**Kick-off: dual-port 10GbE SFP+ network adapter**

Our server customers need two 10 Gb/s Ethernet ports in machines that have only low-profile slots free. We will build a plug-in card for them, 200,000 a year. It is a mid-priced product: cost matters, but a failed port costs the customer more than the card.

**Slot.** PCI Express x8, low profile. The board is 1.57 mm thick, at most 68.9 mm high, and ends within 167.65 mm of the bracket's outer face. Parts may stand 14.47 mm in front of the board and 2.67 mm behind it. The chassis takes a standard low-profile bracket with one screw.

**Ports.** Both take standard SFP+ modules or cables, in a room 14.0 x 8.95 mm, each within 0.15 mm, and a port 48.8 mm long. The module's latch post is 2.65 mm wide and 0.65 mm deep. Modules are changed from the rear aisle, with power on and without tools: in with at most 18 N, out with at most 12.5 N. A latched module holds against a 90 N cable pull. Once released, it is pushed out with 11.5 to 22 N. Each port shows link and speed.

**Power and air.** At most 10 W with two 1 W modules, and at most 2.1 A from the slot's 12 V. The card runs without a break in 55 °C air, which the server moves at 1.5 m/s along the card towards the bracket. The card has no fan of its own.

**Handling.** Servers ship with the card fitted, so it must survive a 30 g shock across the board. It weighs at most 120 g without modules.

**Radio noise.** Class A emission limits, with both ports in use.

Processes and suppliers are open.

The designer's answer:

**What the slot and the modules leave open**

The slot fixes the board's thickness, height and finger edge. The module standard fixes each port's room. My choices are the layout, the latch, the cooling and the way the card stays stiff.

I budget 4.5 W for the controller, 2 W for the modules and 1.5 W for conversion losses and small parts: 8 W, or 8 / 12 = 0.67 A. The worst loads are a 90 N cable pull and the shock. With a card of about 0.1 kg, 30 g is 0.1 x 30 x 9.81 = 29.4 N across the board.

**Two ports side by side**

Stacking the ports would free board area, but two module rooms are 17.9 mm high and only 14.47 mm is allowed. They lie side by side, 23.4 mm apart.

One double-width cage would also work. I keep two separate cages because one set of small dies then serves both, and the 8.9 mm between their walls leaves a place for the upper port's lamps. Behind the cages come the controller and its heat sink, then the coils of the two converters. The board is 145 mm long.

**A latch that holds 90 N and lets go at a few newtons**

Each cage has a cover and a floor. The floor carries the latch: a tongue 6 mm wide and 11 mm long, in 0.25 mm phosphor bronze. The module's post pushes it down and drops into a 3.2 x 3.2 mm window.

- **Pull:** the strips beside the window carry 90 / (2 x 1.4 x 0.25) = 129 MPa on average.
- **Release:** the tongue is set 2.5° upwards, so its window edge moves 0.38 + 0.65 mm to clear the post. As a plain cantilever that takes 3 to 4 N and puts about 560 MPa in the root, and more if it is pressed on to its stop, so the strip must be spring hard.
- **Room:** the bracket's opening stops the tongue 5° below level. The window edge has then dropped 8.7 x tan 5° = 0.76 mm, against the post's 0.65 mm. A usual ±0.16 mm on the board's thickness could use up that 0.11 mm, so the opening's lower edge must be set lower before the dies are made. The board is notched 7 x 8 mm under each tongue. At its stop the tongue reaches below the board's top, and the notch leaves room for that.

The cover is 0.25 mm hard nickel silver. Two springs folded in from its rear corners push the module out, with an estimated 12 N when latched and 16 N at the stop. The cover's 17 legs and the floor's two are soldered into the board. Seven cover legs are 0.8 mm wide in 1.05 mm holes and place the cage within 0.11 mm along the port.

The floor ends 35.5 mm behind the mouth and the connector begins at 38.4 mm, so a finished cage can drop over a soldered connector.

**Closing the gap at the bracket**

The bracket has to slide over the cages, so a gap of about 0.4 mm stays at the top and sides of each port, and it would leak radio noise. Fingers cut from the cage's own 0.25 mm sheet would be (0.25 / 0.06)³ = 72 times as stiff as 0.06 mm ones, about 12 N each. A separate collar of 0.06 mm phosphor bronze goes round each mouth instead. The opening presses its 13 fingers in by 0.35 mm, at about 0.17 N each.

**Getting 4.5 W out of the controller**

The bare chip has 625 mm² of top. At 20 W/m²K it would rise by 4.5 / (20 x 0.000625) = 360 °C, so it needs a heat sink.

The sink is aluminium 6063, 52 x 47 x 11 mm. Twelve rows of fins run with the air, cut across into six columns so that the air film starts afresh on each. After room is made for two springs, 65 fin pieces remain, with 7,050 mm² of flank. At the same 20 W/m²K the sink rises by 4.5 / (20 x 0.00705) = 32 °C. Copper would spread heat better, but the sink would weigh 70 g, not 21 g, and take the card to about 140 g.

A 0.5 mm silicone pad joins sink and chip. Rigid posts would lose contact if a chip came 0.1 mm low, since the pad is squeezed by only 0.1 mm. Two sprung push pins follow the chip's height instead. Each spring has 0.5 mm wire, a 4.0 mm mean diameter and 4.5 coils, so 1.9 N/mm; pressed from 9 to 4.8 mm it gives about 8 N. The pins stand on opposite sides of the chip, so the sink sits level.

**Stiffness without a thicker board**

The slot forbids a thicker board. A steel rail stands on edge along the finger side instead, 137.9 mm long and 12.1 mm high. Its 0.8 x 6.4 mm wall alone has a bending stiffness of 210 GPa x 17.5 mm⁴ = 3.7 N·m². The board has about 0.36 N·m². The rail also keeps the board flat while the cages' legs are soldered.

**Bracket**

The bracket is 0.86 mm steel with a turned-in edge on each side, because the port openings leave only narrow strips of its face. Two ears reach under the board. Bare sheet would give an M3 screw 1.7 turns of thread; a drawn collar makes it 3.7.

**Processes at this volume**

- **Bracket, cage pieces, collar, rail:** progressive dies. That asks for one thickness per piece, round bends and pilot holes. The cage floor, the collar and the bracket are nickel-plated; the rail gets tin over nickel so that it solders.
- **Heat sink:** extruded, sawn, cross-cut, milled at the spring seats and edge slots, drilled and tumbled. The fins therefore share one section and the cuts run straight through.
- **Pad:** cut with a steel-rule die. **Springs:** coiled from stainless wire.
- **Board:** eight-layer FR4, routed, drilled and bevelled at the fingers.
- **Bought:** controller, SFP+ connectors, coils, push pins and M3 x 4 screws.

**Order of assembly**

1. Solder the controller, coils, connectors and small parts.
2. Snap each floor to its cover, push on the collar and laser-weld all three.
3. Drop the cages over the connectors, push in the rail and solder their legs.
4. Stick the pad to the sink, lay it on the controller, then fit the springs and push pins.
5. Slide the bracket over the ports and drive two screws from the front of the board.

**Check against the brief**

| Target | Verdict |
|---|---|
| Length 167.65, height 68.9 mm | Length met: 146.9 from the bracket's outer face. Height open: 68.9 leaves nothing for routing tolerance, so the board must be drawn lower |
| Low-profile bracket, one screw | Drawn so, 79.2 x 18.42 mm; to be checked against the slot standard |
| 14.47 mm in front, 2.67 behind | Met: 14.0 at the sink, 2.5 at the push pins' barbs |
| Module room 14.0 x 8.95 mm within 0.15, port 48.8 mm long | Met as drawn: 14.0 x 8.95, or 13.9 x 8.9 at the collar's hooks, and 48.8 long; whether stamping keeps within the 0.05 mm left at the hooks isn't shown |
| Module in at 18 N, out at 12.5 N | To be tested |
| Modules changed with power on | Not shown: the ports' supply switching isn't in the model yet |
| Push-out 11.5 to 22 N | To be tested: estimated 12 to 16 N |
| Hold 90 N | To be tested: the strips beside the window have margin; the bar in front of it, welds and solder are unproven |
| 10 W, 2.1 A | Met on the budget: 8 W, 0.67 A |
| 55 °C air at 1.5 m/s | To be tested: sink near 87 °C, against a chip limit of 110 °C; the modules, in the sink's warmed air, are still to be calculated |
| 30 g shock | To be tested |
| 120 g | Met: about 92 g plus a few grams of small chips |
| Class A emissions | To be tested |
| Link and speed lamps | To be tested: the bracket has four holes, two a port; the lamps are among the small parts still to be placed |
| Mid-priced | Not costed |

Weak spots:

- The push-out springs are a compromise. Their 16 N at the stop leaves only 2 N of the 18 N for friction, while the latched force is just 0.5 N over its lower limit. They need a softer shape with more travel before the dies are made.
- The bracket has no air vents, so the server's air must leave past the card; the buyer has yet to confirm that it can.
- The rail stiffens the finger side and leaves the top edge to the board alone, whose bending in the shock must be worked out.
- The controller's ball map and the core regulator's solder land must be checked against the data sheets before boards are ordered.

design.py (build123d, millimetres) builds the pieces and their assembly, and ends with product, the parts list, where each made piece names the folder of its shop programs. Its other words: bodies: what moves as one, the first standing still; joins: how the copies of a body hold; flexible: thin and springy; stops: copies that meet at the end of a range; springs: their two ends; order: each copy with the way it comes from, and how far; show: about six seconds of the product at work; stands: false if it is held, hung or bolted down; mounted: what a wall, door or bench holds; part_of: the larger machine; limbs: a latch, tab or flap that bends as part of its piece; yearly: how many are made in a year; spec: the ratings, loads, sizes and flows of such a product; tools: tool points with their payload.

FILE: design.py
"""Dual-port 10GbE SFP+ network adapter: a low-profile PCIe x8 card."""
from collections import namedtuple
from math import atan2, cos, degrees, radians, sin, tan

from build123d import *


# Board: x from the bracket end, y from the finger edge, z from the underside. Edge: PCIe CEM, low profile, x8
BOARD_L, BOARD_H, BOARD_T = 145, 68.9, 1.57
BODY_Y, FOOT_Y, FOOT_W = 12.75, 4.5, 15
GUARD_X = (33.35, 41.35)
TAB_X = (45, 96.3)
KEY_X, KEY_W, KEY_DEPTH = 57.15, 1.9, 8.4
BEVEL, BEVEL_DEPTH = 20, 1.2
HOLE_D = 3.2
SCREWS = [(10.5, 9.45), (5.8, 63.35)]
TOOLING_HOLES = [(37.2, 9.1), (141.9, 65.8)]
NOTCH_W, NOTCH_DEPTH = 7, 8  # room for each latch tongue

# Ports: SFP cage and host holes to INF-8074; x from the mouth, y from the port's middle, z from the board's top
MOUTH_X, PORTS_Y = -5.4, (51.4, 28)
CAGE_L, CAGE_W, CAGE_H, CAGE_T = 48.8, 14, 8.95, 0.25
FLOOR_Z = 0.5
CAGE_TOP = FLOOR_Z + CAGE_H + CAGE_T
COVER_R, FLOOR_R, LEG_R = 0.25, 0.5, 0.75
REAR_X, WALL_Y = CAGE_L - CAGE_T / 2, (CAGE_W + CAGE_T) / 2
CORNER_CUT = 2
# Kick-out springs: the toes stand 0.7 into the room of a latched module and give it 12 N, 16 N at its stop;
# the walls, parted from the roof at the corners, bow for over half of that travel
KICK_L, KICK_ANGLE, TOE_L, TOE_ANGLE, TOE_Z = 3.5, 100, 1.4, 35, 5.8  # the toes clear the connector's top
VENT_D, VENT_X, VENT_PITCH, VENT_ROW = 2, 11.8, 9.1, 4
VENTS = [(VENT_X + (k + abs(row) / 2) * VENT_PITCH, row * VENT_ROW) for row in (-1, 0, 1) for k in range(4)]
LEG_W, LEG_L = 0.6, 2.3
LOCATING_W, LOCATING_HOLE_D = 0.8, 1.05  # the wall legs in the largest holes are wider and place the cage
WALL_LEGS = {1: {37.1: 1.05, 27.1: 1.05, 17.1: 1.05, 14.3: 0.95, 9.6: 0.95, 7.1: 0.85, 4.6: 0.95},
             -1: {32.1: 1.05, 22.1: 1.05, 14.3: 0.95, 12.1: 1.05, 9.6: 0.95, 4.6: 0.95, 2.1: 1.05}}  # from the rear: hole
REAR_LEGS_Y, REAR_HOLE_D = (-4.8, 0, 4.8), 0.95
FLOOR_LEGS_X, FLOOR_LEGS_Y, FLOOR_HOLE_D = REAR_X - 17.1, (-3.95, 1.45), 1.05
CLASPS_X, CLASP_W, CLASP_TOP = (8, 19.1, 29.1), 3.2, 4.6
LANCE_W, LANCE_L, LANCE_Z, LANCE_RISE = 1.7, 1.6, 2.1, 17
FLOOR_L, TONGUE_W, TONGUE_ROOT, TONGUE_SLIT = 35.5, 6, 11, 0.3
WINDOW_X, WINDOW_W, WINDOW_L = 2.3, 3.2, 3.2  # takes the SFP latch post, 2.65 x 2.6 and 2.5 behind the mouth
TONGUE_SET, LATCH_ANGLE = 2.5, 7.5  # the tongue is coined up against the module, and 3 N bend it clear of the post
LIP_X, LIP_L, LIP_ANGLE = 1.25, 1, 40  # the lip reaches under the post's 0.65
COLLAR_T, COLLAR_R, COLLAR_BAND, COLLAR_RETURN = 0.06, 0.2, 1, 3.6
COLLAR_X = COLLAR_R + COLLAR_T
HOOK_W, HOOK_L, HOOK_NOTCH = 2.4, 0.1, 0.15  # three hooks lie in notches of the mouth and set the collar's depth
FINGER_W, FINGER_PITCH, FINGER_L = 2.4, 2.75, 4.1
FINGER_RUN, FINGER_PRELOAD, UNDER_L = 3.1, 0.35, 3.8  # drawn free; the opening presses each crest in by the preload
SOCKET_X, SOCKET = 38.4, (9.2, 11.2, 5.4)  # 20-contact SFP connector
CARD_Z, CARD_T = 2.25, 1  # an SFP module's card, over the underside that rests on the cage's floor
SLOT, SLOT_Z = (6, 9.4, 1.3), FLOOR_Z + CARD_Z + CARD_T / 2
PEG_X, PEG_Y, PEG_HOLE_D = REAR_X - 6.2, 4.8, 1.55

# Bracket: PCIe low-profile bracket; x from its inner face, y and z as on the board
BRACKET_X, BRACKET_T, BRACKET_R = -1.04, 0.86, 0.45
BRACKET_W, BRACKET_L, BRACKET_Z, BRACKET_TOP = 18.42, 79.2, 7.95, 68.4
TIP_W, TIP_ANGLE, TAPER_Y, TIP_HOLE_D, TIP_HOLE_Y = 10.2, 5, 1.05, 5, 2.1
RIM_W, RIM_Y, RELIEF, EAR_W = 2.75, (10.2, 61), 1, 8
HEAD_W, HEAD_L, HEAD_Z, FORK_X, FORK_W, FORK_Z = 18.6, 11.84, 2, 6.1, 4.4, 14.7
DIMPLE_X, DIMPLE_Z, DIMPLE_D, DIMPLE_H = 9, 5.3, 1.2, 0.4
OPENING_W, OPENING_H, OPENING_Z = 15.25, 10.5, BOARD_T - 0.4  # SFP bezel opening, at its greatest height
LAMPS_Y, LAMP_Z, LAMP_D = [y - below for y in PORTS_Y for below in (10.2, 13.2)], 2, 2
JOG_AT, JOG_ANGLE = 1, 18  # the ears step up to the board
THREAD_D, BOSS_H = 3, 1  # collars drawn as high as the sheet allows, tapped M3

# Controller and heat sink: x along the fins from the sink's end, y from its middle, z from its underside
CHIP_AT, CHIP_W, CHIP_H, LID_W = (62, 44.5), 25, 2.6, 23
PAD_T, PAD_R, PAD_SQUEEZE = 0.5, 1, 0.1
SINK_AT = (45.8, 44, BOARD_T + CHIP_H + PAD_T - PAD_SQUEEZE)
SINK_L, SINK_W, SINK_H, SINK_BASE = 52, 47, 11, 2.2
FINS, FIN_ROOT, FIN_TIP = 12, 1.1, 0.7  # tips thick enough for the die
COLUMNS, CUT_W, CUT_Z, SLOT_L = 6, 3, 1.9, 10
FIN_PITCH = (SINK_W - FIN_ROOT) / (FINS - 1)
FINS_Y = [(k - (FINS - 1) / 2) * FIN_PITCH for k in range(FINS)]
CUTS_X = [k * (SINK_L + CUT_W) / COLUMNS - CUT_W / 2 for k in range(COLUMNS + 1)]
SEATS = {-1: (0, 1, 3), 1: (2, 4, 2)}  # side: from cross cut, to cross cut, fins taken away
PINS = [(50.8, 26.1), (72.9, 63.4)]
PIN_D, PIN_HEAD_D, PIN_HEAD_T, PIN_CAP_D, PIN_CAP_H = 3, 5.2, 1, 3.2, 1.3
BARB_D, BARB_W, BARB_L = 3.8, 2, 2.5
SLIT_Z, SLIT_ROOT, SLIT_TIP = 5.5, 1, 1.6  # the slit widens, so that the tips stay apart in the holes
SPRING_D, SPRING_WIRE, SPRING_L, SPRING_FREE, SPRING_COILS = 4.5, 0.5, 4.8, 9, 4.5  # wire, coils and free length
SEAT_Z = SINK_AT[2] + CUT_Z

# Stiffener rail: x as on the board, y from the wall's middle, z from the board's top
RAIL_X, RAIL_Y, RAIL_H = (3.2, 141.1), 17.4, 12.1
RAIL_T, RAIL_R = 0.8, 0.4
FOLD_ANGLE, FOLD_L = 150, 3.4
FEET_X, RAIL_FOOT_W, RAIL_FOOT_L = (7.1, 50.8, 98.4, 136.9), 4.2, 2.9
RAIL_GAP, RAIL_PIN_X, RAIL_PIN_W, RAIL_PIN_L, RAIL_HOLE_D = 4.5, 3.6, 1.2, 3, 1.7
RAIL_STAGGER = 0.2  # the outer and the inner pins bear on opposite sides of their holes and hold it upright
RAIL_HOLES_Y = [side * RAIL_STAGGER for side in (1, -1, -1, 1)]

# Coils of the 3.3 V and 1.2 V converters
DRUM_AT, DRUM_D, DRUM_H = (128.6, 56.5), 6.6, 4.5
CHOKE_AT, CHOKE = (126.8, 25.7), (10, 10, 5)

LIFT = BARB_L  # the barbs are the lowest points


# Sheet metal. A flange leaves its panel along `way`, where the bend starts `at` from the panel's origin;
# a positive angle folds it up, and its corners are (along the bend, out from the bend, radius).
Flange = namedtuple("Flange", "way at angle corners flanges", defaults=[()])
EAST, WEST, NORTH, SOUTH = (1, 0), (-1, 0), (0, 1), (0, -1)
STANDING = (Align.CENTER, Align.CENTER, Align.MIN)


def outward(way, along, out, radius=0):
    return (way[0] * out, along, radius) if way[0] else (along, way[1] * out, radius)


def tab(middle, width, length, radius, root=0):
    a, b = middle - width / 2, middle + width / 2
    return [(a, root, 0), (a, root + length, radius), (b, root + length, radius), (b, root, 0)]


def outline(corners):
    with BuildSketch() as sketch:
        Polygon(*[c[:2] for c in corners], align=None)
        for u, v, radius in corners:
            if radius:
                fillet(sketch.vertices().sort_by_distance((u, v, 0))[0], radius)
    return sketch.face()


def panel(plane, corners, t, mode=Mode.ADD):
    extrude(plane * outline(corners), t, plane.z_dir, mode=mode)


def flange(plane, f, t, r):
    """Adds a bend, its panel and the flanges on that; returns the panel's plane."""
    way = Vector(f.way)
    centre, axis = way * f.at + Vector(0, 0, t + r if f.angle > 0 else -r), way.cross(Vector(0, 0, 1))
    ends = [outward(f.way, c[0], f.at)[:2] for c in (f.corners[0], f.corners[-1])]
    root = Face(Wire.make_polygon([(*ends[0], 0), (*ends[1], 0), (*ends[1], t), (*ends[0], t)]))
    add(plane * Solid.revolve(root, abs(f.angle), Axis(centre, axis if f.angle > 0 else -axis)))
    bent = Plane(plane.location * Location(centre) * Location((0, 0, 0), axis, f.angle) * Location(way * f.at - centre))
    panel(bent, [outward(f.way, *c) for c in f.corners], t)
    for further in f.flanges:
        flange(bent, further, t, r)
    return bent


def board_corners():
    def finger_tab(a, b):
        return [(a, 0.5, 0), (a + 0.5, 0, 0), (b - 0.5, 0, 0), (b, 0.5, 0)]
    key, slot_r = (KEY_X - KEY_W / 2, KEY_X + KEY_W / 2), (TAB_X[0] - GUARD_X[1]) / 2 - 0.025
    return [(0, FOOT_Y, 0), (FOOT_W, FOOT_Y, 0.5), (FOOT_W, BODY_Y, 1), (GUARD_X[0], BODY_Y, 1), (GUARD_X[0], FOOT_Y, 0.5),
            (GUARD_X[1], FOOT_Y, 0.5), (GUARD_X[1], BODY_Y, slot_r), (TAB_X[0], BODY_Y, slot_r),
            *finger_tab(TAB_X[0], key[0]), (key[0], KEY_DEPTH, 0.9), (key[1], KEY_DEPTH, 0.9), *finger_tab(key[1], TAB_X[1]),
            (TAB_X[1], BODY_Y, 1), (BOARD_L, BODY_Y, 0), (BOARD_L, BOARD_H, 0), (0, BOARD_H, 0),
            *[outward(EAST, *c) for y in PORTS_Y for c in tab(y, NOTCH_W, NOTCH_DEPTH, 1)[::-1]]]


CAGE_HOLES = [*[(REAR_X - back, side * WALL_Y, d) for side, legs in WALL_LEGS.items() for back, d in legs.items()],
              *[(REAR_X, y, REAR_HOLE_D) for y in REAR_LEGS_Y], *[(FLOOR_LEGS_X, y, FLOOR_HOLE_D) for y in FLOOR_LEGS_Y]]


def make_board():
    with BuildPart() as board:
        panel(Plane.XY, board_corners(), BOARD_T)
        rise = BEVEL_DEPTH * tan(radians(BEVEL))
        with BuildSketch(Plane.YZ.offset(TAB_X[0])):
            Polygon((0, 0), (BEVEL_DEPTH, 0), (0, rise), align=None)
            Polygon((0, BOARD_T), (0, BOARD_T - rise), (BEVEL_DEPTH, BOARD_T), align=None)
        extrude(amount=TAB_X[1] - TAB_X[0], mode=Mode.SUBTRACT)
        with BuildSketch():
            with Locations(*SCREWS, *TOOLING_HOLES, *PINS):
                Circle(HOLE_D / 2)
            with Locations(*[(x + RAIL_PIN_X, RAIL_Y + y) for x, y in zip(FEET_X, RAIL_HOLES_Y)]):
                Circle(RAIL_HOLE_D / 2)
            for x, y, d in [*CAGE_HOLES, (PEG_X, PEG_Y, PEG_HOLE_D), (PEG_X, -PEG_Y, PEG_HOLE_D)]:
                with Locations(*[(MOUTH_X + x, port + y) for port in PORTS_Y]):
                    Circle(d / 2)
        extrude(amount=BOARD_T, mode=Mode.SUBTRACT)
    return board.part


# Cage cover: the roof, two walls with legs and kick-out springs, and the rear flap
ROOF_PLANE = Plane.XY.offset(CAGE_TOP - CAGE_T)
ROOF_Y, ROOF_X = CAGE_W / 2 - COVER_R, CAGE_L - CAGE_T - COVER_R
WALL_H = CAGE_TOP - CAGE_T - COVER_R


def hook_notch(middle):
    return [outward(EAST, *c) for c in tab(middle, HOOK_W + 0.2, HOOK_NOTCH, 0)]


ROOF = [(0, -ROOF_Y, 0), (ROOF_X - CORNER_CUT, -ROOF_Y, 0), (ROOF_X, CORNER_CUT - ROOF_Y, 0),
        (ROOF_X, ROOF_Y - CORNER_CUT, 0), (ROOF_X - CORNER_CUT, ROOF_Y, 0), (0, ROOF_Y, 0), *hook_notch(0)[::-1]]


def kick_out_spring(side, root):
    top, knee, foot = side * 0.4, side * (WALL_H - TOE_Z), side * WALL_H
    toe = Flange(EAST, KICK_L, -TOE_ANGLE, [(top, 0, 0), (top, TOE_L, 0.5), (knee, TOE_L, 0.5), (knee, 0, 0)])
    return Flange(EAST, root, -KICK_ANGLE, [(top, 0, 0), (top, KICK_L, 0), (knee, KICK_L, 0), (foot, 0, 0)], [toe])


def cover_wall(side):
    end, step, seat = ROOF_X - CAGE_T - 0.05, COLLAR_X + COLLAR_BAND, WALL_H - FLOOR_Z
    edge = [tab(REAR_X - back, LOCATING_W if hole == LOCATING_HOLE_D else LEG_W, LEG_L, 0.25, WALL_H) for back, hole in WALL_LEGS[side].items()]
    edge += [tab(x, CLASP_W + 0.2, -FLOOR_Z - FLOOR_R, 0.15, WALL_H) for x in CLASPS_X]
    (clasp, _, _), *edge = sum(sorted(edge), [])
    mouth = [*hook_notch(seat - CAGE_H / 2), (0, seat, 0), (step, seat, 0), (step, seat + CAGE_T, 0), (clasp, seat + CAGE_T, 0.15)]  # laps the floor's edge
    corners = [(0, 0, 0), *mouth, *edge, (end, WALL_H, 0), (end, 0.4, 0), (ROOF_X - CORNER_CUT, 0.4, 0.15), (ROOF_X - CORNER_CUT, 0, 0)]
    return Flange((0, side), ROOF_Y, -90, corners, [kick_out_spring(side, end)])


def cover_rear():
    low = WALL_H - CAGE_T  # the signal pairs pass under this edge
    side = [(ROOF_Y - CORNER_CUT, 0, 0), (ROOF_Y - CORNER_CUT, 0.4, 0.15), (CAGE_W / 2, 0.4, 0.3), (CAGE_W / 2, low, 0.3)]
    legs = [c for y in REAR_LEGS_Y for c in tab(y, LEG_W, LEG_L + CAGE_T, 0.25, low)]
    return Flange(EAST, ROOF_X, -90, [*[(-y, out, r) for y, out, r in side], *legs, *side[::-1]])


COVER_WALLS, COVER_REAR = [cover_wall(1), cover_wall(-1)], cover_rear()


def make_cage_cover():
    with BuildPart() as cover:
        panel(ROOF_PLANE, ROOF, CAGE_T)
        with BuildSketch(ROOF_PLANE):
            with Locations(*VENTS):
                Circle(VENT_D / 2)
        extrude(amount=CAGE_T, mode=Mode.SUBTRACT)
        for f in (*COVER_WALLS, COVER_REAR):
            flange(ROOF_PLANE, f, CAGE_T, COVER_R)
        for side in (1, -1):  # lances that the floor's clasps snap over
            with Locations(*[(x, side * WALL_Y, LANCE_Z) for x in CLASPS_X]):
                Box(LANCE_W, CAGE_T, LANCE_L, align=STANDING, mode=Mode.SUBTRACT)
                Box(LANCE_W, CAGE_T, LANCE_L, rotation=(-side * LANCE_RISE, 0, 0), align=STANDING)
    return cover.part


# Cage floor: the latch tongue with its lead-in lip, six clasps and two legs
FLOOR_PLANE = Plane.XY.offset(FLOOR_Z - CAGE_T)
CLASP_Y, CLASP_Z = CAGE_W / 2 + CAGE_T - FLOOR_R, FLOOR_Z + FLOOR_R
LEG_BEND_X, LEG_WINDOW_W, LEG_WINDOW_L = FLOOR_LEGS_X - LEG_R - CAGE_T / 2, 1.6, 3.8


def floor_corners():
    edge, slit = CAGE_W / 2, TONGUE_W / 2 + TONGUE_SLIT
    end = TONGUE_ROOT + TONGUE_SLIT
    half = [(TONGUE_ROOT, TONGUE_W / 2, 0), (end, TONGUE_W / 2, 0.125), (end, slit, 0.125), (0, slit, 0.3), (0, edge, 0)]
    for x in CLASPS_X:
        a, b, relief = x - CLASP_W / 2, x + CLASP_W / 2, CLASP_Y - 0.4
        half += [(a - 0.5, edge, 0), (a - 0.5, relief, 0.2), (a, relief, 0.2), (a, CLASP_Y, 0),
                 (b, CLASP_Y, 0), (b, relief, 0.2), (b + 0.5, relief, 0.2), (b + 0.5, edge, 0)]
    half.append((FLOOR_L, edge, 0.5))
    return [*[(x, -y, r) for x, y, r in half], *half[::-1]]


LATCH_WINDOW = [outward(WEST, *c[:2], 0.15) for c in tab(0, WINDOW_W, WINDOW_L, 0, TONGUE_ROOT - WINDOW_X - WINDOW_L)]
LEG_WINDOWS = [[(LEG_BEND_X, y + LEG_W / 2, 0), (LEG_BEND_X - 0.4, y + LEG_W / 2, 0.2), (LEG_BEND_X - 0.4, y + LEG_WINDOW_W / 2, 0.2),
                (LEG_BEND_X + LEG_WINDOW_L, y + LEG_WINDOW_W / 2, 0.5), (LEG_BEND_X + LEG_WINDOW_L, y - LEG_WINDOW_W / 2, 0.5),
                (LEG_BEND_X - 0.4, y - LEG_WINDOW_W / 2, 0.2), (LEG_BEND_X - 0.4, y - LEG_W / 2, 0.2), (LEG_BEND_X, y - LEG_W / 2, 0)]
               for y in FLOOR_LEGS_Y]
LIP = Flange(WEST, TONGUE_ROOT - LIP_X, -LIP_ANGLE, tab(0, TONGUE_W, LIP_L, 0.5))
TONGUE = Flange(WEST, -TONGUE_ROOT, TONGUE_SET, tab(0, TONGUE_W, TONGUE_ROOT - LIP_X, 0), [LIP])
FLOOR_LEGS = [Flange(EAST, LEG_BEND_X, -90, tab(y, LEG_W, LEG_L + FLOOR_Z - CAGE_T - LEG_R, 0.25)) for y in FLOOR_LEGS_Y]
CLASPS = [Flange(way, CLASP_Y, 90, tab(x, CLASP_W, CLASP_TOP - CLASP_Z, 0.5)) for way in (NORTH, SOUTH) for x in CLASPS_X]


def clasp_window(clasp):
    x = clasp.corners[0][0] + CLASP_W / 2
    return [outward(clasp.way, *c[:2], 0.15) for c in tab(x, LANCE_W + 0.2, LANCE_L + 0.1, 0, LANCE_Z - 0.1 - CLASP_Z)]


def make_cage_floor():
    with BuildPart() as floor:
        panel(FLOOR_PLANE, floor_corners(), CAGE_T)
        for window in LEG_WINDOWS:
            panel(FLOOR_PLANE, window, CAGE_T, Mode.SUBTRACT)
        panel(flange(FLOOR_PLANE, TONGUE, CAGE_T, FLOOR_R), LATCH_WINDOW, CAGE_T, Mode.SUBTRACT)
        for leg in FLOOR_LEGS:
            flange(FLOOR_PLANE, leg, CAGE_T, LEG_R)
        for clasp in CLASPS:
            panel(flange(FLOOR_PLANE, clasp, CAGE_T, FLOOR_R), clasp_window(clasp), CAGE_T, Mode.SUBTRACT)
    return floor.part


# EMI collar: a band round the mouth, open under the latch, whose fingers press on the bracket's opening
COLLAR_PLANE = Plane((COLLAR_X, 0, CAGE_TOP), x_dir=(0, -1, 0), z_dir=(0, 0, 1))
COLLAR_Y = CAGE_W / 2 + CAGE_T - COLLAR_R
COLLAR_SIDE = CAGE_H + 2 * CAGE_T - 2 * COLLAR_R
COLLAR_TOP = [outward(NORTH, *c) for c in tab(0, 2 * COLLAR_Y, COLLAR_BAND, 0)]


def fingers(middle, count, gap, length=FINGER_L):
    slope = atan2(gap - COLLAR_T + FINGER_PRELOAD, FINGER_RUN)
    ramp = FINGER_RUN / cos(slope)
    places = [middle + (k - (count - 1) / 2) * FINGER_PITCH for k in range(count)]
    return [Flange(NORTH, COLLAR_BAND, degrees(slope), tab(u, FINGER_W, ramp, 0),
                   [Flange(NORTH, ramp, -degrees(slope), tab(u, FINGER_W, length - FINGER_RUN - 0.1, 0.5))]) for u in places]


def hook(middle):
    return Flange(SOUTH, 0, -90, tab(middle, HOOK_W, HOOK_L, 0))


def collar_side(side):
    def band(length):
        return tab(COLLAR_BAND / 2, COLLAR_BAND, length, 0)
    middle = side * COLLAR_SIDE / 2
    under = Flange((side, 0), COLLAR_SIDE, -90, band(COLLAR_RETURN),
                   fingers(side * COLLAR_RETURN / 2, 1, BOARD_T + FLOOR_Z - CAGE_T - OPENING_Z, UNDER_L))
    return Flange((side, 0), COLLAR_Y, -90, band(COLLAR_SIDE), [*fingers(middle, 3, (OPENING_W - CAGE_W) / 2 - CAGE_T), hook(middle), under])


COLLAR_FLANGES = [*fingers(0, 5, OPENING_Z + OPENING_H - BOARD_T - CAGE_TOP), hook(0), collar_side(1), collar_side(-1)]


def make_emi_collar():
    with BuildPart() as collar:
        panel(COLLAR_PLANE, COLLAR_TOP, COLLAR_T)
        for f in COLLAR_FLANGES:
            flange(COLLAR_PLANE, f, COLLAR_T, COLLAR_R)
    return collar.part


# Bracket: the face is drawn in (z, y); two rims and the ears turn inward, the forked head and the tip outward
FACE_PLANE = Plane((0, 0, 0), x_dir=(0, 0, 1), z_dir=(-1, 0, 0))
LOW_Z, HIGH_Z = BRACKET_Z - BRACKET_W / 2, BRACKET_Z + BRACKET_W / 2
SETBACK = BRACKET_T + BRACKET_R
RIM_Z, SILL_Z, HEAD_Y = HIGH_Z - SETBACK, LOW_Z + SETBACK, BRACKET_TOP - BRACKET_R

EARS_Y = (SCREWS[0][1] - EAR_W / 2, SCREWS[1][1] + EAR_W / 2)
NECK_Y = TAPER_Y - (BRACKET_W - TIP_W) / 2
TIP_Y = NECK_Y - 0.5
FACE = [(BRACKET_Z + TIP_W / 2, TIP_Y, 0), (BRACKET_Z + TIP_W / 2, NECK_Y, 0.5), (HIGH_Z, TAPER_Y, 1),
        (HIGH_Z, RIM_Y[0] - RELIEF, 0.5), (RIM_Z - 0.5, RIM_Y[0] - RELIEF, 0.45), (RIM_Z - 0.5, RIM_Y[0], 0.45), (RIM_Z, RIM_Y[0], 0),
        (RIM_Z, RIM_Y[1], 0), (RIM_Z - 0.5, RIM_Y[1], 0.45), (RIM_Z - 0.5, RIM_Y[1] + RELIEF, 0.45), (HIGH_Z, RIM_Y[1] + RELIEF, 0.5),
        (HIGH_Z, HEAD_Y, 0), (HEAD_Z, HEAD_Y, 0), (HEAD_Z, EARS_Y[1], 0.45), (SILL_Z, EARS_Y[1], 0),
        (SILL_Z, EARS_Y[0], 0), (SILL_Z + 0.5, EARS_Y[0], 0.45), (SILL_Z + 0.5, EARS_Y[0] - RELIEF, 0.45), (LOW_Z, EARS_Y[0] - RELIEF, 0.5),
        (LOW_Z, TAPER_Y, 1), (BRACKET_Z - TIP_W / 2, NECK_Y, 0.5), (BRACKET_Z - TIP_W / 2, TIP_Y, 0)]
OPENINGS = [[outward(EAST, *c[:2], 0.45) for c in tab(y, OPENING_W, OPENING_H, 0, OPENING_Z)] for y in PORTS_Y]
FACE_HOLES = [*[(LAMP_Z, y, LAMP_D) for y in LAMPS_Y], (BRACKET_Z, TIP_HOLE_Y, TIP_HOLE_D)]
JOG = radians(JOG_ANGLE)
JOG_L = (-LOW_Z - BRACKET_T - (SETBACK + BRACKET_R) * (1 - cos(JOG))) / sin(JOG)
EAR_X = BRACKET_X + BRACKET_R + JOG_AT + (SETBACK + BRACKET_R) * sin(JOG) + JOG_L * cos(JOG)
EAR_HOLES = [(y, x - EAR_X) for x, y in SCREWS]
DIMPLE = (DIMPLE_Z, DIMPLE_X - SETBACK)


def bracket_sill():
    a, b, out = EARS_Y[0] + EAR_W, EARS_Y[1] - EAR_W, RIM_W - BRACKET_R
    return Flange(WEST, -SILL_Z, -90, [
        (EARS_Y[0], 0, 0), (EARS_Y[0], JOG_AT, 0), (a, JOG_AT, 0), (a, 0.4, 0.45), (a + RELIEF, 0.4, 0.45), (a + RELIEF, out, 1),
        (b - RELIEF, out, 1), (b - RELIEF, 0.4, 0.45), (b, 0.4, 0.45), (b, JOG_AT, 0), (EARS_Y[1], JOG_AT, 0), (EARS_Y[1], 0, 0)], JOGS)


def bracket_head():
    end, top = HEAD_L - SETBACK, HEAD_Z + HEAD_W
    far, near = FORK_X + FORK_W / 2 - SETBACK, FORK_X - FORK_W / 2 - SETBACK
    return Flange(NORTH, HEAD_Y, 90, [
        (HEAD_Z, 0, 0), (HEAD_Z, end, 1.5), (top, end, 1.5), (top, far, 1), (FORK_Z, far, 2.15), (FORK_Z, near, 2.15),
        (top, near, 0.9), (top, 0.5, 0.9), (HIGH_Z, 0.5, 0.45), (HIGH_Z, 0, 0)])


EARS = [Flange(WEST, JOG_L, JOG_ANGLE, tab(y, EAR_W, out + EAR_W / 2, 3.5)) for y, out in EAR_HOLES]
JOGS = [Flange(WEST, JOG_AT, -JOG_ANGLE, tab(y, EAR_W, JOG_L, 0), [ear]) for (y, _), ear in zip(EAR_HOLES, EARS)]
SILL, HEAD = bracket_sill(), bracket_head()
RIM = Flange(EAST, RIM_Z, -90, tab(sum(RIM_Y) / 2, RIM_Y[1] - RIM_Y[0], RIM_W - BRACKET_R, 1.5))
TIP = Flange(SOUTH, -TIP_Y, TIP_ANGLE, tab(BRACKET_Z, TIP_W, BRACKET_L - BRACKET_TOP + TIP_Y - 0.1, 2))


def make_bracket():
    with BuildPart() as bracket:
        panel(FACE_PLANE, FACE, BRACKET_T)
        for opening in OPENINGS:
            panel(FACE_PLANE, opening, BRACKET_T, Mode.SUBTRACT)
        with BuildSketch(FACE_PLANE):
            for z, y, d in FACE_HOLES:
                with Locations((z, y)):
                    Circle(d / 2)
        extrude(amount=BRACKET_T, mode=Mode.SUBTRACT)
        for f in (RIM, SILL, TIP):
            flange(FACE_PLANE, f, BRACKET_T, BRACKET_R)
        head = flange(FACE_PLANE, HEAD, BRACKET_T, BRACKET_R)
        with Locations(*[(x - BRACKET_X, y, -BRACKET_T - BOSS_H) for x, y in SCREWS]):
            Cylinder((THREAD_D + BRACKET_T) / 2, BOSS_H, align=STANDING)
            Cylinder(THREAD_D / 2, BRACKET_T + BOSS_H, align=STANDING, mode=Mode.SUBTRACT)
        for z, mode in ((BRACKET_T, Mode.ADD), (0, Mode.SUBTRACT)):  # earthing dimple under the head
            with Locations(head.location * Pos(*DIMPLE, z)):
                Cone(DIMPLE_D / 2 + DIMPLE_H, DIMPLE_D / 2, DIMPLE_H, align=STANDING, mode=mode)
    return bracket.part


# Stiffener rail: the wall is drawn in (x, z); each of its four legs has a flat foot and a pin
RAIL_PLANE = Plane.XZ.offset(-RAIL_T / 2)
FOLD_Z, ANKLE_Z = RAIL_H - RAIL_T - RAIL_R, RAIL_T + RAIL_R


def rail_corners():
    corners = [(RAIL_X[1], FOLD_Z, 0), (RAIL_X[0], FOLD_Z, 0), (RAIL_X[0], RAIL_GAP, 0.5)]
    for x in FEET_X:
        a, b = x - RAIL_FOOT_W / 2, x + RAIL_FOOT_W / 2
        c, d = x + RAIL_PIN_X - RAIL_PIN_W / 2, x + RAIL_PIN_X + RAIL_PIN_W / 2
        corners += [(a, RAIL_GAP, 0.5), (a, ANKLE_Z, 0), (b, ANKLE_Z, 0), (b, ANKLE_Z + 1, 0.4), (c, ANKLE_Z + 1, 0.4),
                    (c, -RAIL_PIN_L, 0.5), (d, -RAIL_PIN_L, 0.5), (d, RAIL_GAP, 0.5)]
    return corners[:-1]  # the last pin is flush with the end


RAIL_FOLD = Flange(NORTH, FOLD_Z, FOLD_ANGLE, tab(sum(RAIL_X) / 2, RAIL_X[1] - RAIL_X[0], FOLD_L, 1))
RAIL_FEET = [Flange(SOUTH, -ANKLE_Z, -90, tab(x, RAIL_FOOT_W, RAIL_FOOT_L - RAIL_T / 2 - RAIL_R, 1.9)) for x in FEET_X]


def make_rail():
    with BuildPart() as rail:
        panel(RAIL_PLANE, rail_corners(), RAIL_T)
        for f in (RAIL_FOLD, *RAIL_FEET):
            flange(RAIL_PLANE, f, RAIL_T, RAIL_R)
    return rail.part


def sink_section():
    corners = []
    for y in FINS_Y[::-1]:
        corners += [(y + FIN_ROOT / 2, SINK_BASE, 0.4), (y + FIN_TIP / 2, SINK_H, 0.3),
                    (y - FIN_TIP / 2, SINK_H, 0.3), (y - FIN_ROOT / 2, SINK_BASE, 0.4)]
    return [(-SINK_W / 2, 0, 0.4), (SINK_W / 2, 0, 0.4), (*corners[0][:2], 0), *corners[1:-1], (*corners[-1][:2], 0)]


SINK_HOLES = [(x - SINK_AT[0], y - SINK_AT[1]) for x, y in PINS]
SINK_SLOTS = [(CUTS_X[k], side) for side, (a, b, _) in SEATS.items() for k in range(1, COLUMNS) if k not in range(a + 1, b + (a == 0))]


def seat_depth(fins):
    return FIN_ROOT / 2 + (fins - 0.5) * FIN_PITCH


def make_heat_sink():
    with BuildPart() as sink:
        panel(Plane.YZ, sink_section(), SINK_L)
        with BuildSketch(Plane.XY.offset(CUT_Z)):  # cross cuts, and the seats of the two springs
            with Locations(*[(x, 0) for x in CUTS_X[1:-1]]):
                Rectangle(CUT_W, SINK_W)
            for side, (a, b, fins) in SEATS.items():
                with Locations(((CUTS_X[a] + CUTS_X[b]) / 2, side * SINK_W / 2)):
                    Rectangle(CUTS_X[b] - CUTS_X[a], 2 * seat_depth(fins))
        extrude(amount=SINK_H, mode=Mode.SUBTRACT)
        with BuildSketch():
            with Locations(*[(x, side * SINK_W / 2) for x, side in SINK_SLOTS]):
                Rectangle(CUT_W, 2 * SLOT_L)
            with Locations(*SINK_HOLES):
                Circle(HOLE_D / 2)
        extrude(amount=SINK_H, mode=Mode.SUBTRACT)
    return sink.part


def make_thermal_pad():
    with BuildPart() as pad:
        with BuildSketch():
            RectangleRounded(LID_W, LID_W, PAD_R)
        extrude(amount=PAD_T)
    return pad.part


def make_spring():
    with BuildPart() as spring:
        with BuildSketch():
            Circle(SPRING_D / 2)
            Circle(SPRING_D / 2 - SPRING_WIRE, mode=Mode.SUBTRACT)
        extrude(amount=SPRING_L)
    return spring.part


def make_push_pin():
    """The barb's shoulder, at z = 0, bears under the board."""
    head = SEAT_Z + SPRING_L
    cap, top = head + PIN_HEAD_T, head + PIN_HEAD_T + PIN_CAP_H
    with BuildPart() as pin:
        with BuildSketch(Plane.XZ):
            add(outline([(0, -BARB_L, 0), (1.2, -BARB_L, 0), (BARB_D / 2, -0.4, 0), (BARB_D / 2, 0, 0), (PIN_D / 2, 0, 0),
                         (PIN_D / 2, head, 0), (PIN_HEAD_D / 2, head, 0), (PIN_HEAD_D / 2, cap, 0.3),
                         (PIN_CAP_D / 2, cap, 0), (PIN_CAP_D / 2, top, 0.4), (0, top, 0)]))
        revolve(axis=Axis.Z)
        with BuildSketch(Plane.XZ):
            add(outline([(-SLIT_TIP / 2, -BARB_L, 0), (SLIT_TIP / 2, -BARB_L, 0), (SLIT_ROOT / 2, SLIT_Z, 0.4), (-SLIT_ROOT / 2, SLIT_Z, 0.4)]))
        extrude(amount=BARB_D, both=True, mode=Mode.SUBTRACT)
        with Locations(*[(0, side * (BARB_W + BARB_D) / 2, -BARB_L) for side in (1, -1)]):  # flats let the closed barb pass
            Box(BARB_D, BARB_D, BARB_L, align=STANDING, mode=Mode.SUBTRACT)
    return pin.part


def make_screw():
    """ISO 7045 M3 x 4."""
    with BuildPart() as screw:
        with BuildSketch(Plane.XZ):
            with BuildLine():
                Polyline((1.6, 2.4), (0, 2.4), (0, -4), (1.15, -4), (1.5, -3.65), (1.5, 0), (2.8, 0), (2.8, 1))
                RadiusArc((2.8, 1), (1.6, 2.4), -2)
            make_face()
        revolve(axis=Axis.Z)
        for plane in (Plane.XZ, Plane.YZ):
            with BuildSketch(plane):
                Polygon((-0.5, 0.7), (0.5, 0.7), (1.6, 2.4), (-1.6, 2.4), align=None)
            extrude(amount=0.4, both=True, mode=Mode.SUBTRACT)
    return screw.part


def make_controller():
    with BuildPart() as chip:
        for width, z0, z1 in ((CHIP_W - 1.4, 0, 0.4), (CHIP_W, 0.4, 1.5), (LID_W, 1.5, CHIP_H)):  # balls, substrate, lid
            with BuildSketch(Plane.XY.offset(z0)):
                Rectangle(width, width)
            extrude(amount=z1 - z0)
    return chip.part


def make_sfp_connector():
    with BuildPart() as socket:
        Box(*SOCKET, align=(Align.MIN, Align.CENTER, Align.MIN))
        with Locations((0, 0, SLOT_Z)):
            Box(*SLOT, align=(Align.MIN, Align.CENTER, Align.CENTER), mode=Mode.SUBTRACT)
        chamfer(socket.faces().sort_by(Axis.X)[0].inner_wires()[0].edges(), 0.5)
        with BuildSketch():
            with Locations((PEG_X - SOCKET_X, PEG_Y), (PEG_X - SOCKET_X, -PEG_Y)):
                Circle(PEG_HOLE_D / 2 - 0.05)
        extrude(amount=-1)
    return socket.part


def make_drum_coil():
    with BuildPart() as coil:
        with BuildSketch():
            RectangleRounded(DRUM_D + 0.8, DRUM_D, 0.8)
        extrude(amount=1)
        for d, z0, z1 in ((DRUM_D - 1, 1, DRUM_H - 1), (DRUM_D, DRUM_H - 1, DRUM_H)):  # winding, flange
            with BuildSketch(Plane.XY.offset(z0)):
                Circle(d / 2)
            extrude(amount=z1 - z0)
    return coil.part


def make_choke():
    with BuildPart() as choke:
        with BuildSketch():
            RectangleRounded(*CHOKE[:2], 0.8)
        extrude(amount=CHOKE[2])
        fillet(choke.edges().group_by(Axis.Z)[-1], 0.3)
        Box(CHOKE[0] + 1.4, 3, 1.5, align=STANDING)  # terminals
    return choke.part


def at(x, y, z):
    return Location((x, y, LIFT + z))


if __name__ == "__main__":
    cover, floor, collar, socket = make_cage_cover(), make_cage_floor(), make_emi_collar(), make_sfp_connector()
    pin, spring, screw = make_push_pin(), make_spring(), make_screw()
    ports = [at(MOUTH_X, y, BOARD_T) for y in PORTS_Y]
    assembly = Compound(children=[
        at(0, 0, 0) * make_board(),  # Board-1
        at(*CHIP_AT, BOARD_T) * make_controller(),  # Controller-1
        at(*DRUM_AT, BOARD_T) * make_drum_coil(),  # Drum coil-1
        at(*CHOKE_AT, BOARD_T) * make_choke(),  # Choke-1
        *[port * Pos(SOCKET_X, 0, 0) * socket for port in ports],  # SFP connector
        *[port * cover for port in ports],  # Cage cover
        *[port * floor for port in ports],  # Cage floor
        *[port * collar for port in ports],  # EMI collar
        at(0, RAIL_Y, BOARD_T) * make_rail(),  # Stiffener-1
        at(*CHIP_AT, SINK_AT[2] - PAD_T) * make_thermal_pad(),  # Thermal pad-1
        at(*SINK_AT) * make_heat_sink(),  # Heat sink-1
        *[at(x, y, SEAT_Z) * spring for x, y in PINS],  # Spring
        *[at(x, y, 0) * pin for x, y in PINS],  # Push pin
        at(BRACKET_X, 0, 0) * make_bracket(),  # Bracket-1
        *[at(x, y, BOARD_T) * screw for x, y in SCREWS],  # Screw
    ])

UP, OUT = [0, 0, 1], [-1, 0, 0]
LATCH_Z = LIFT + BOARD_T + FLOOR_Z - CAGE_T / 2
WINDOW_Z = LATCH_Z + (TONGUE_ROOT - WINDOW_X) * tan(radians(TONGUE_SET))
product = {
    "name": "Dual-port 10GbE SFP+ network adapter",
    "yearly": 200000,
    "pieces": {
        "Board": {"folder": "board", "material": "FR4", "finish": "#0d5c34 plastic"},  # green solder mask and gold fingers
        "Bracket": {"folder": "bracket", "material": "steel DC01", "finish": "nickel"},
        "Cage cover": {"folder": "cage_cover", "material": "nickel silver", "finish": "nickel silver"},  # hard-rolled C77000 strip
        "Cage floor": {"folder": "cage_floor", "material": "phosphor bronze", "finish": "nickel", "flexible": True},
        "EMI collar": {"folder": "emi_collar", "material": "phosphor bronze", "finish": "nickel", "flexible": True},
        "Stiffener": {"folder": "stiffener", "material": "steel DC01", "finish": "tin"},
        "Heat sink": {"folder": "heat_sink", "material": "aluminium 6063-T6", "finish": "aluminium"},
        "Thermal pad": {"folder": "thermal_pad", "material": "silicone", "finish": "grey rubber"},  # soft, ceramic-filled, 3 W/mK
        "Spring": {"folder": "spring", "material": "stainless steel 304", "finish": "stainless steel"},
        "Push pin": {"bought": "heat sink push pin 3 x 16, split barb", "material": "PA6", "finish": "black plastic", "flexible": True},
        "Screw": {"bought": "ISO7045 M3x4", "finish": "nickel"},  # with a locking patch
        "Controller": {"bought": "dual 10GbE controller chip, BGA 576, 25 x 25, 4.5 W", "finish": "nickel", "grams": 5},
        "SFP connector": {"bought": "SFP+ connector, 20 contacts at 0.8, surface mount, V0", "finish": "black plastic", "grams": 0.8},
        "Drum coil": {"bought": "power inductor 10 uH 2 A, surface mount", "finish": "#33363a plastic", "grams": 0.7},
        "Choke": {"bought": "power inductor 2.2 uH 12 A, surface mount", "finish": "black plastic", "grams": 3},
    },
    "bodies": {"card": ["Board-1"]},
    "joins": [
        *[[copy, "Board-1", "solder"] for copy in ("Controller-1", "Drum coil-1", "Choke-1", "Stiffener-1")],
        *[[f"{piece}-{n}", "Board-1", "solder"] for piece in ("SFP connector", "Cage cover", "Cage floor") for n in (1, 2)],
        *[[f"Cage floor-{n}", f"Cage cover-{n}", "snap"] for n in (1, 2)],
        *[[f"Cage floor-{n}", f"Cage cover-{n}", "weld"] for n in (1, 2)],  # laser: two spots on each clasp, and both seams at the mouth
        *[[f"EMI collar-{n}", f"Cage {piece}-{n}", "weld"] for piece in ("cover", "floor") for n in (1, 2)],  # laser spots all along the band
        *[[f"Push pin-{n}", "Board-1", "snap"] for n in (1, 2)],
        ["Thermal pad-1", "Heat sink-1", "glue"],  # only its own tack; the springs hold both on the chip
    ],
    # each tongue bends along its whole length, not at its root alone
    "limbs": [{"name": f"latch {n}", "of": f"Cage floor-{n}",
               "box": [[-1, -(TONGUE_W + TONGUE_SLIT) / 2, -1], [TONGUE_ROOT, (TONGUE_W + TONGUE_SLIT) / 2, 1.5]],
               "at": [MOUTH_X + TONGUE_ROOT, y, LATCH_Z], "axis": [0, -1, 0], "range": [0, LATCH_ANGLE]}
              for n, y in enumerate(PORTS_Y, 1)],
    "stops": [{"joint": f"latch {n}", "at": LATCH_ANGLE, "between": [f"latch {n}", "Bracket-1"]} for n in (1, 2)],
    "springs": [{"copy": f"Spring-{n}", "from": ["card", [x, y, LIFT + SEAT_Z]], "to": ["card", [x, y, LIFT + SEAT_Z + SPRING_L]]}
                for n, (x, y) in enumerate(PINS, 1)],
    "order": [
        {"put": ["Board-1"]},
        {"put": ["Controller-1", "Drum coil-1", "Choke-1", "SFP connector-1", "SFP connector-2"], "from": UP, "travel": 10},
        *[step for n in (1, 2) for step in (
            {"group": f"cage {n}", "steps": [{"put": [f"Cage cover-{n}"]}, {"put": [f"Cage floor-{n}"], "from": [0, 0, -1], "travel": 10},
                                            {"put": [f"EMI collar-{n}"], "from": OUT, "travel": 10}]},
            {"put": [f"@cage {n}"], "from": UP, "travel": 15})],
        {"put": ["Stiffener-1"], "from": UP, "travel": 15},
        {"group": "cooler", "steps": [{"put": ["Heat sink-1"]}, {"put": ["Thermal pad-1"], "from": [0, 0, -1], "travel": 5}]},
        {"put": ["@cooler"], "from": UP, "travel": 15},
        {"put": ["Spring-1", "Spring-2"], "from": UP, "travel": 15},
        {"put": ["Push pin-1", "Push pin-2"], "from": UP, "travel": 20},
        {"put": ["Bracket-1"], "from": OUT, "travel": 25},
        {"put": ["Screw-1", "Screw-2"], "from": UP, "travel": 15},
    ],
    "show": [{"move": {"latch 1": LATCH_ANGLE, "latch 2": LATCH_ANGLE}, "seconds": 1.5},
             {"move": {"latch 1": 0, "latch 2": 0}, "seconds": 1}, {"light": True, "seconds": 3.5}],
    "stands": False,
    "mounted": ["Bracket-1"],
    "part_of": "server",
    "spec": {
        "mates": [["Board-1", "PCIe card"], ["Bracket-1", "PCIe bracket"], ["Cage cover-1", "SFP cage"]],
        "swap": {"pull": [0, 1, 0], "grip": "Bracket-1", "tools": True},
        "air": {"in": [1, 0, 0], "watts": 8, "rise": 10, "m_s": 1.5, "inlet": 55},
        "volts": 12, "watts": 8,
        "loads": [{"on": "Cage floor-1", "newtons": 90, "way": OUT, "at": [MOUTH_X + WINDOW_X, PORTS_Y[0], WINDOW_Z]}],  # a pull on the cable
    },
}
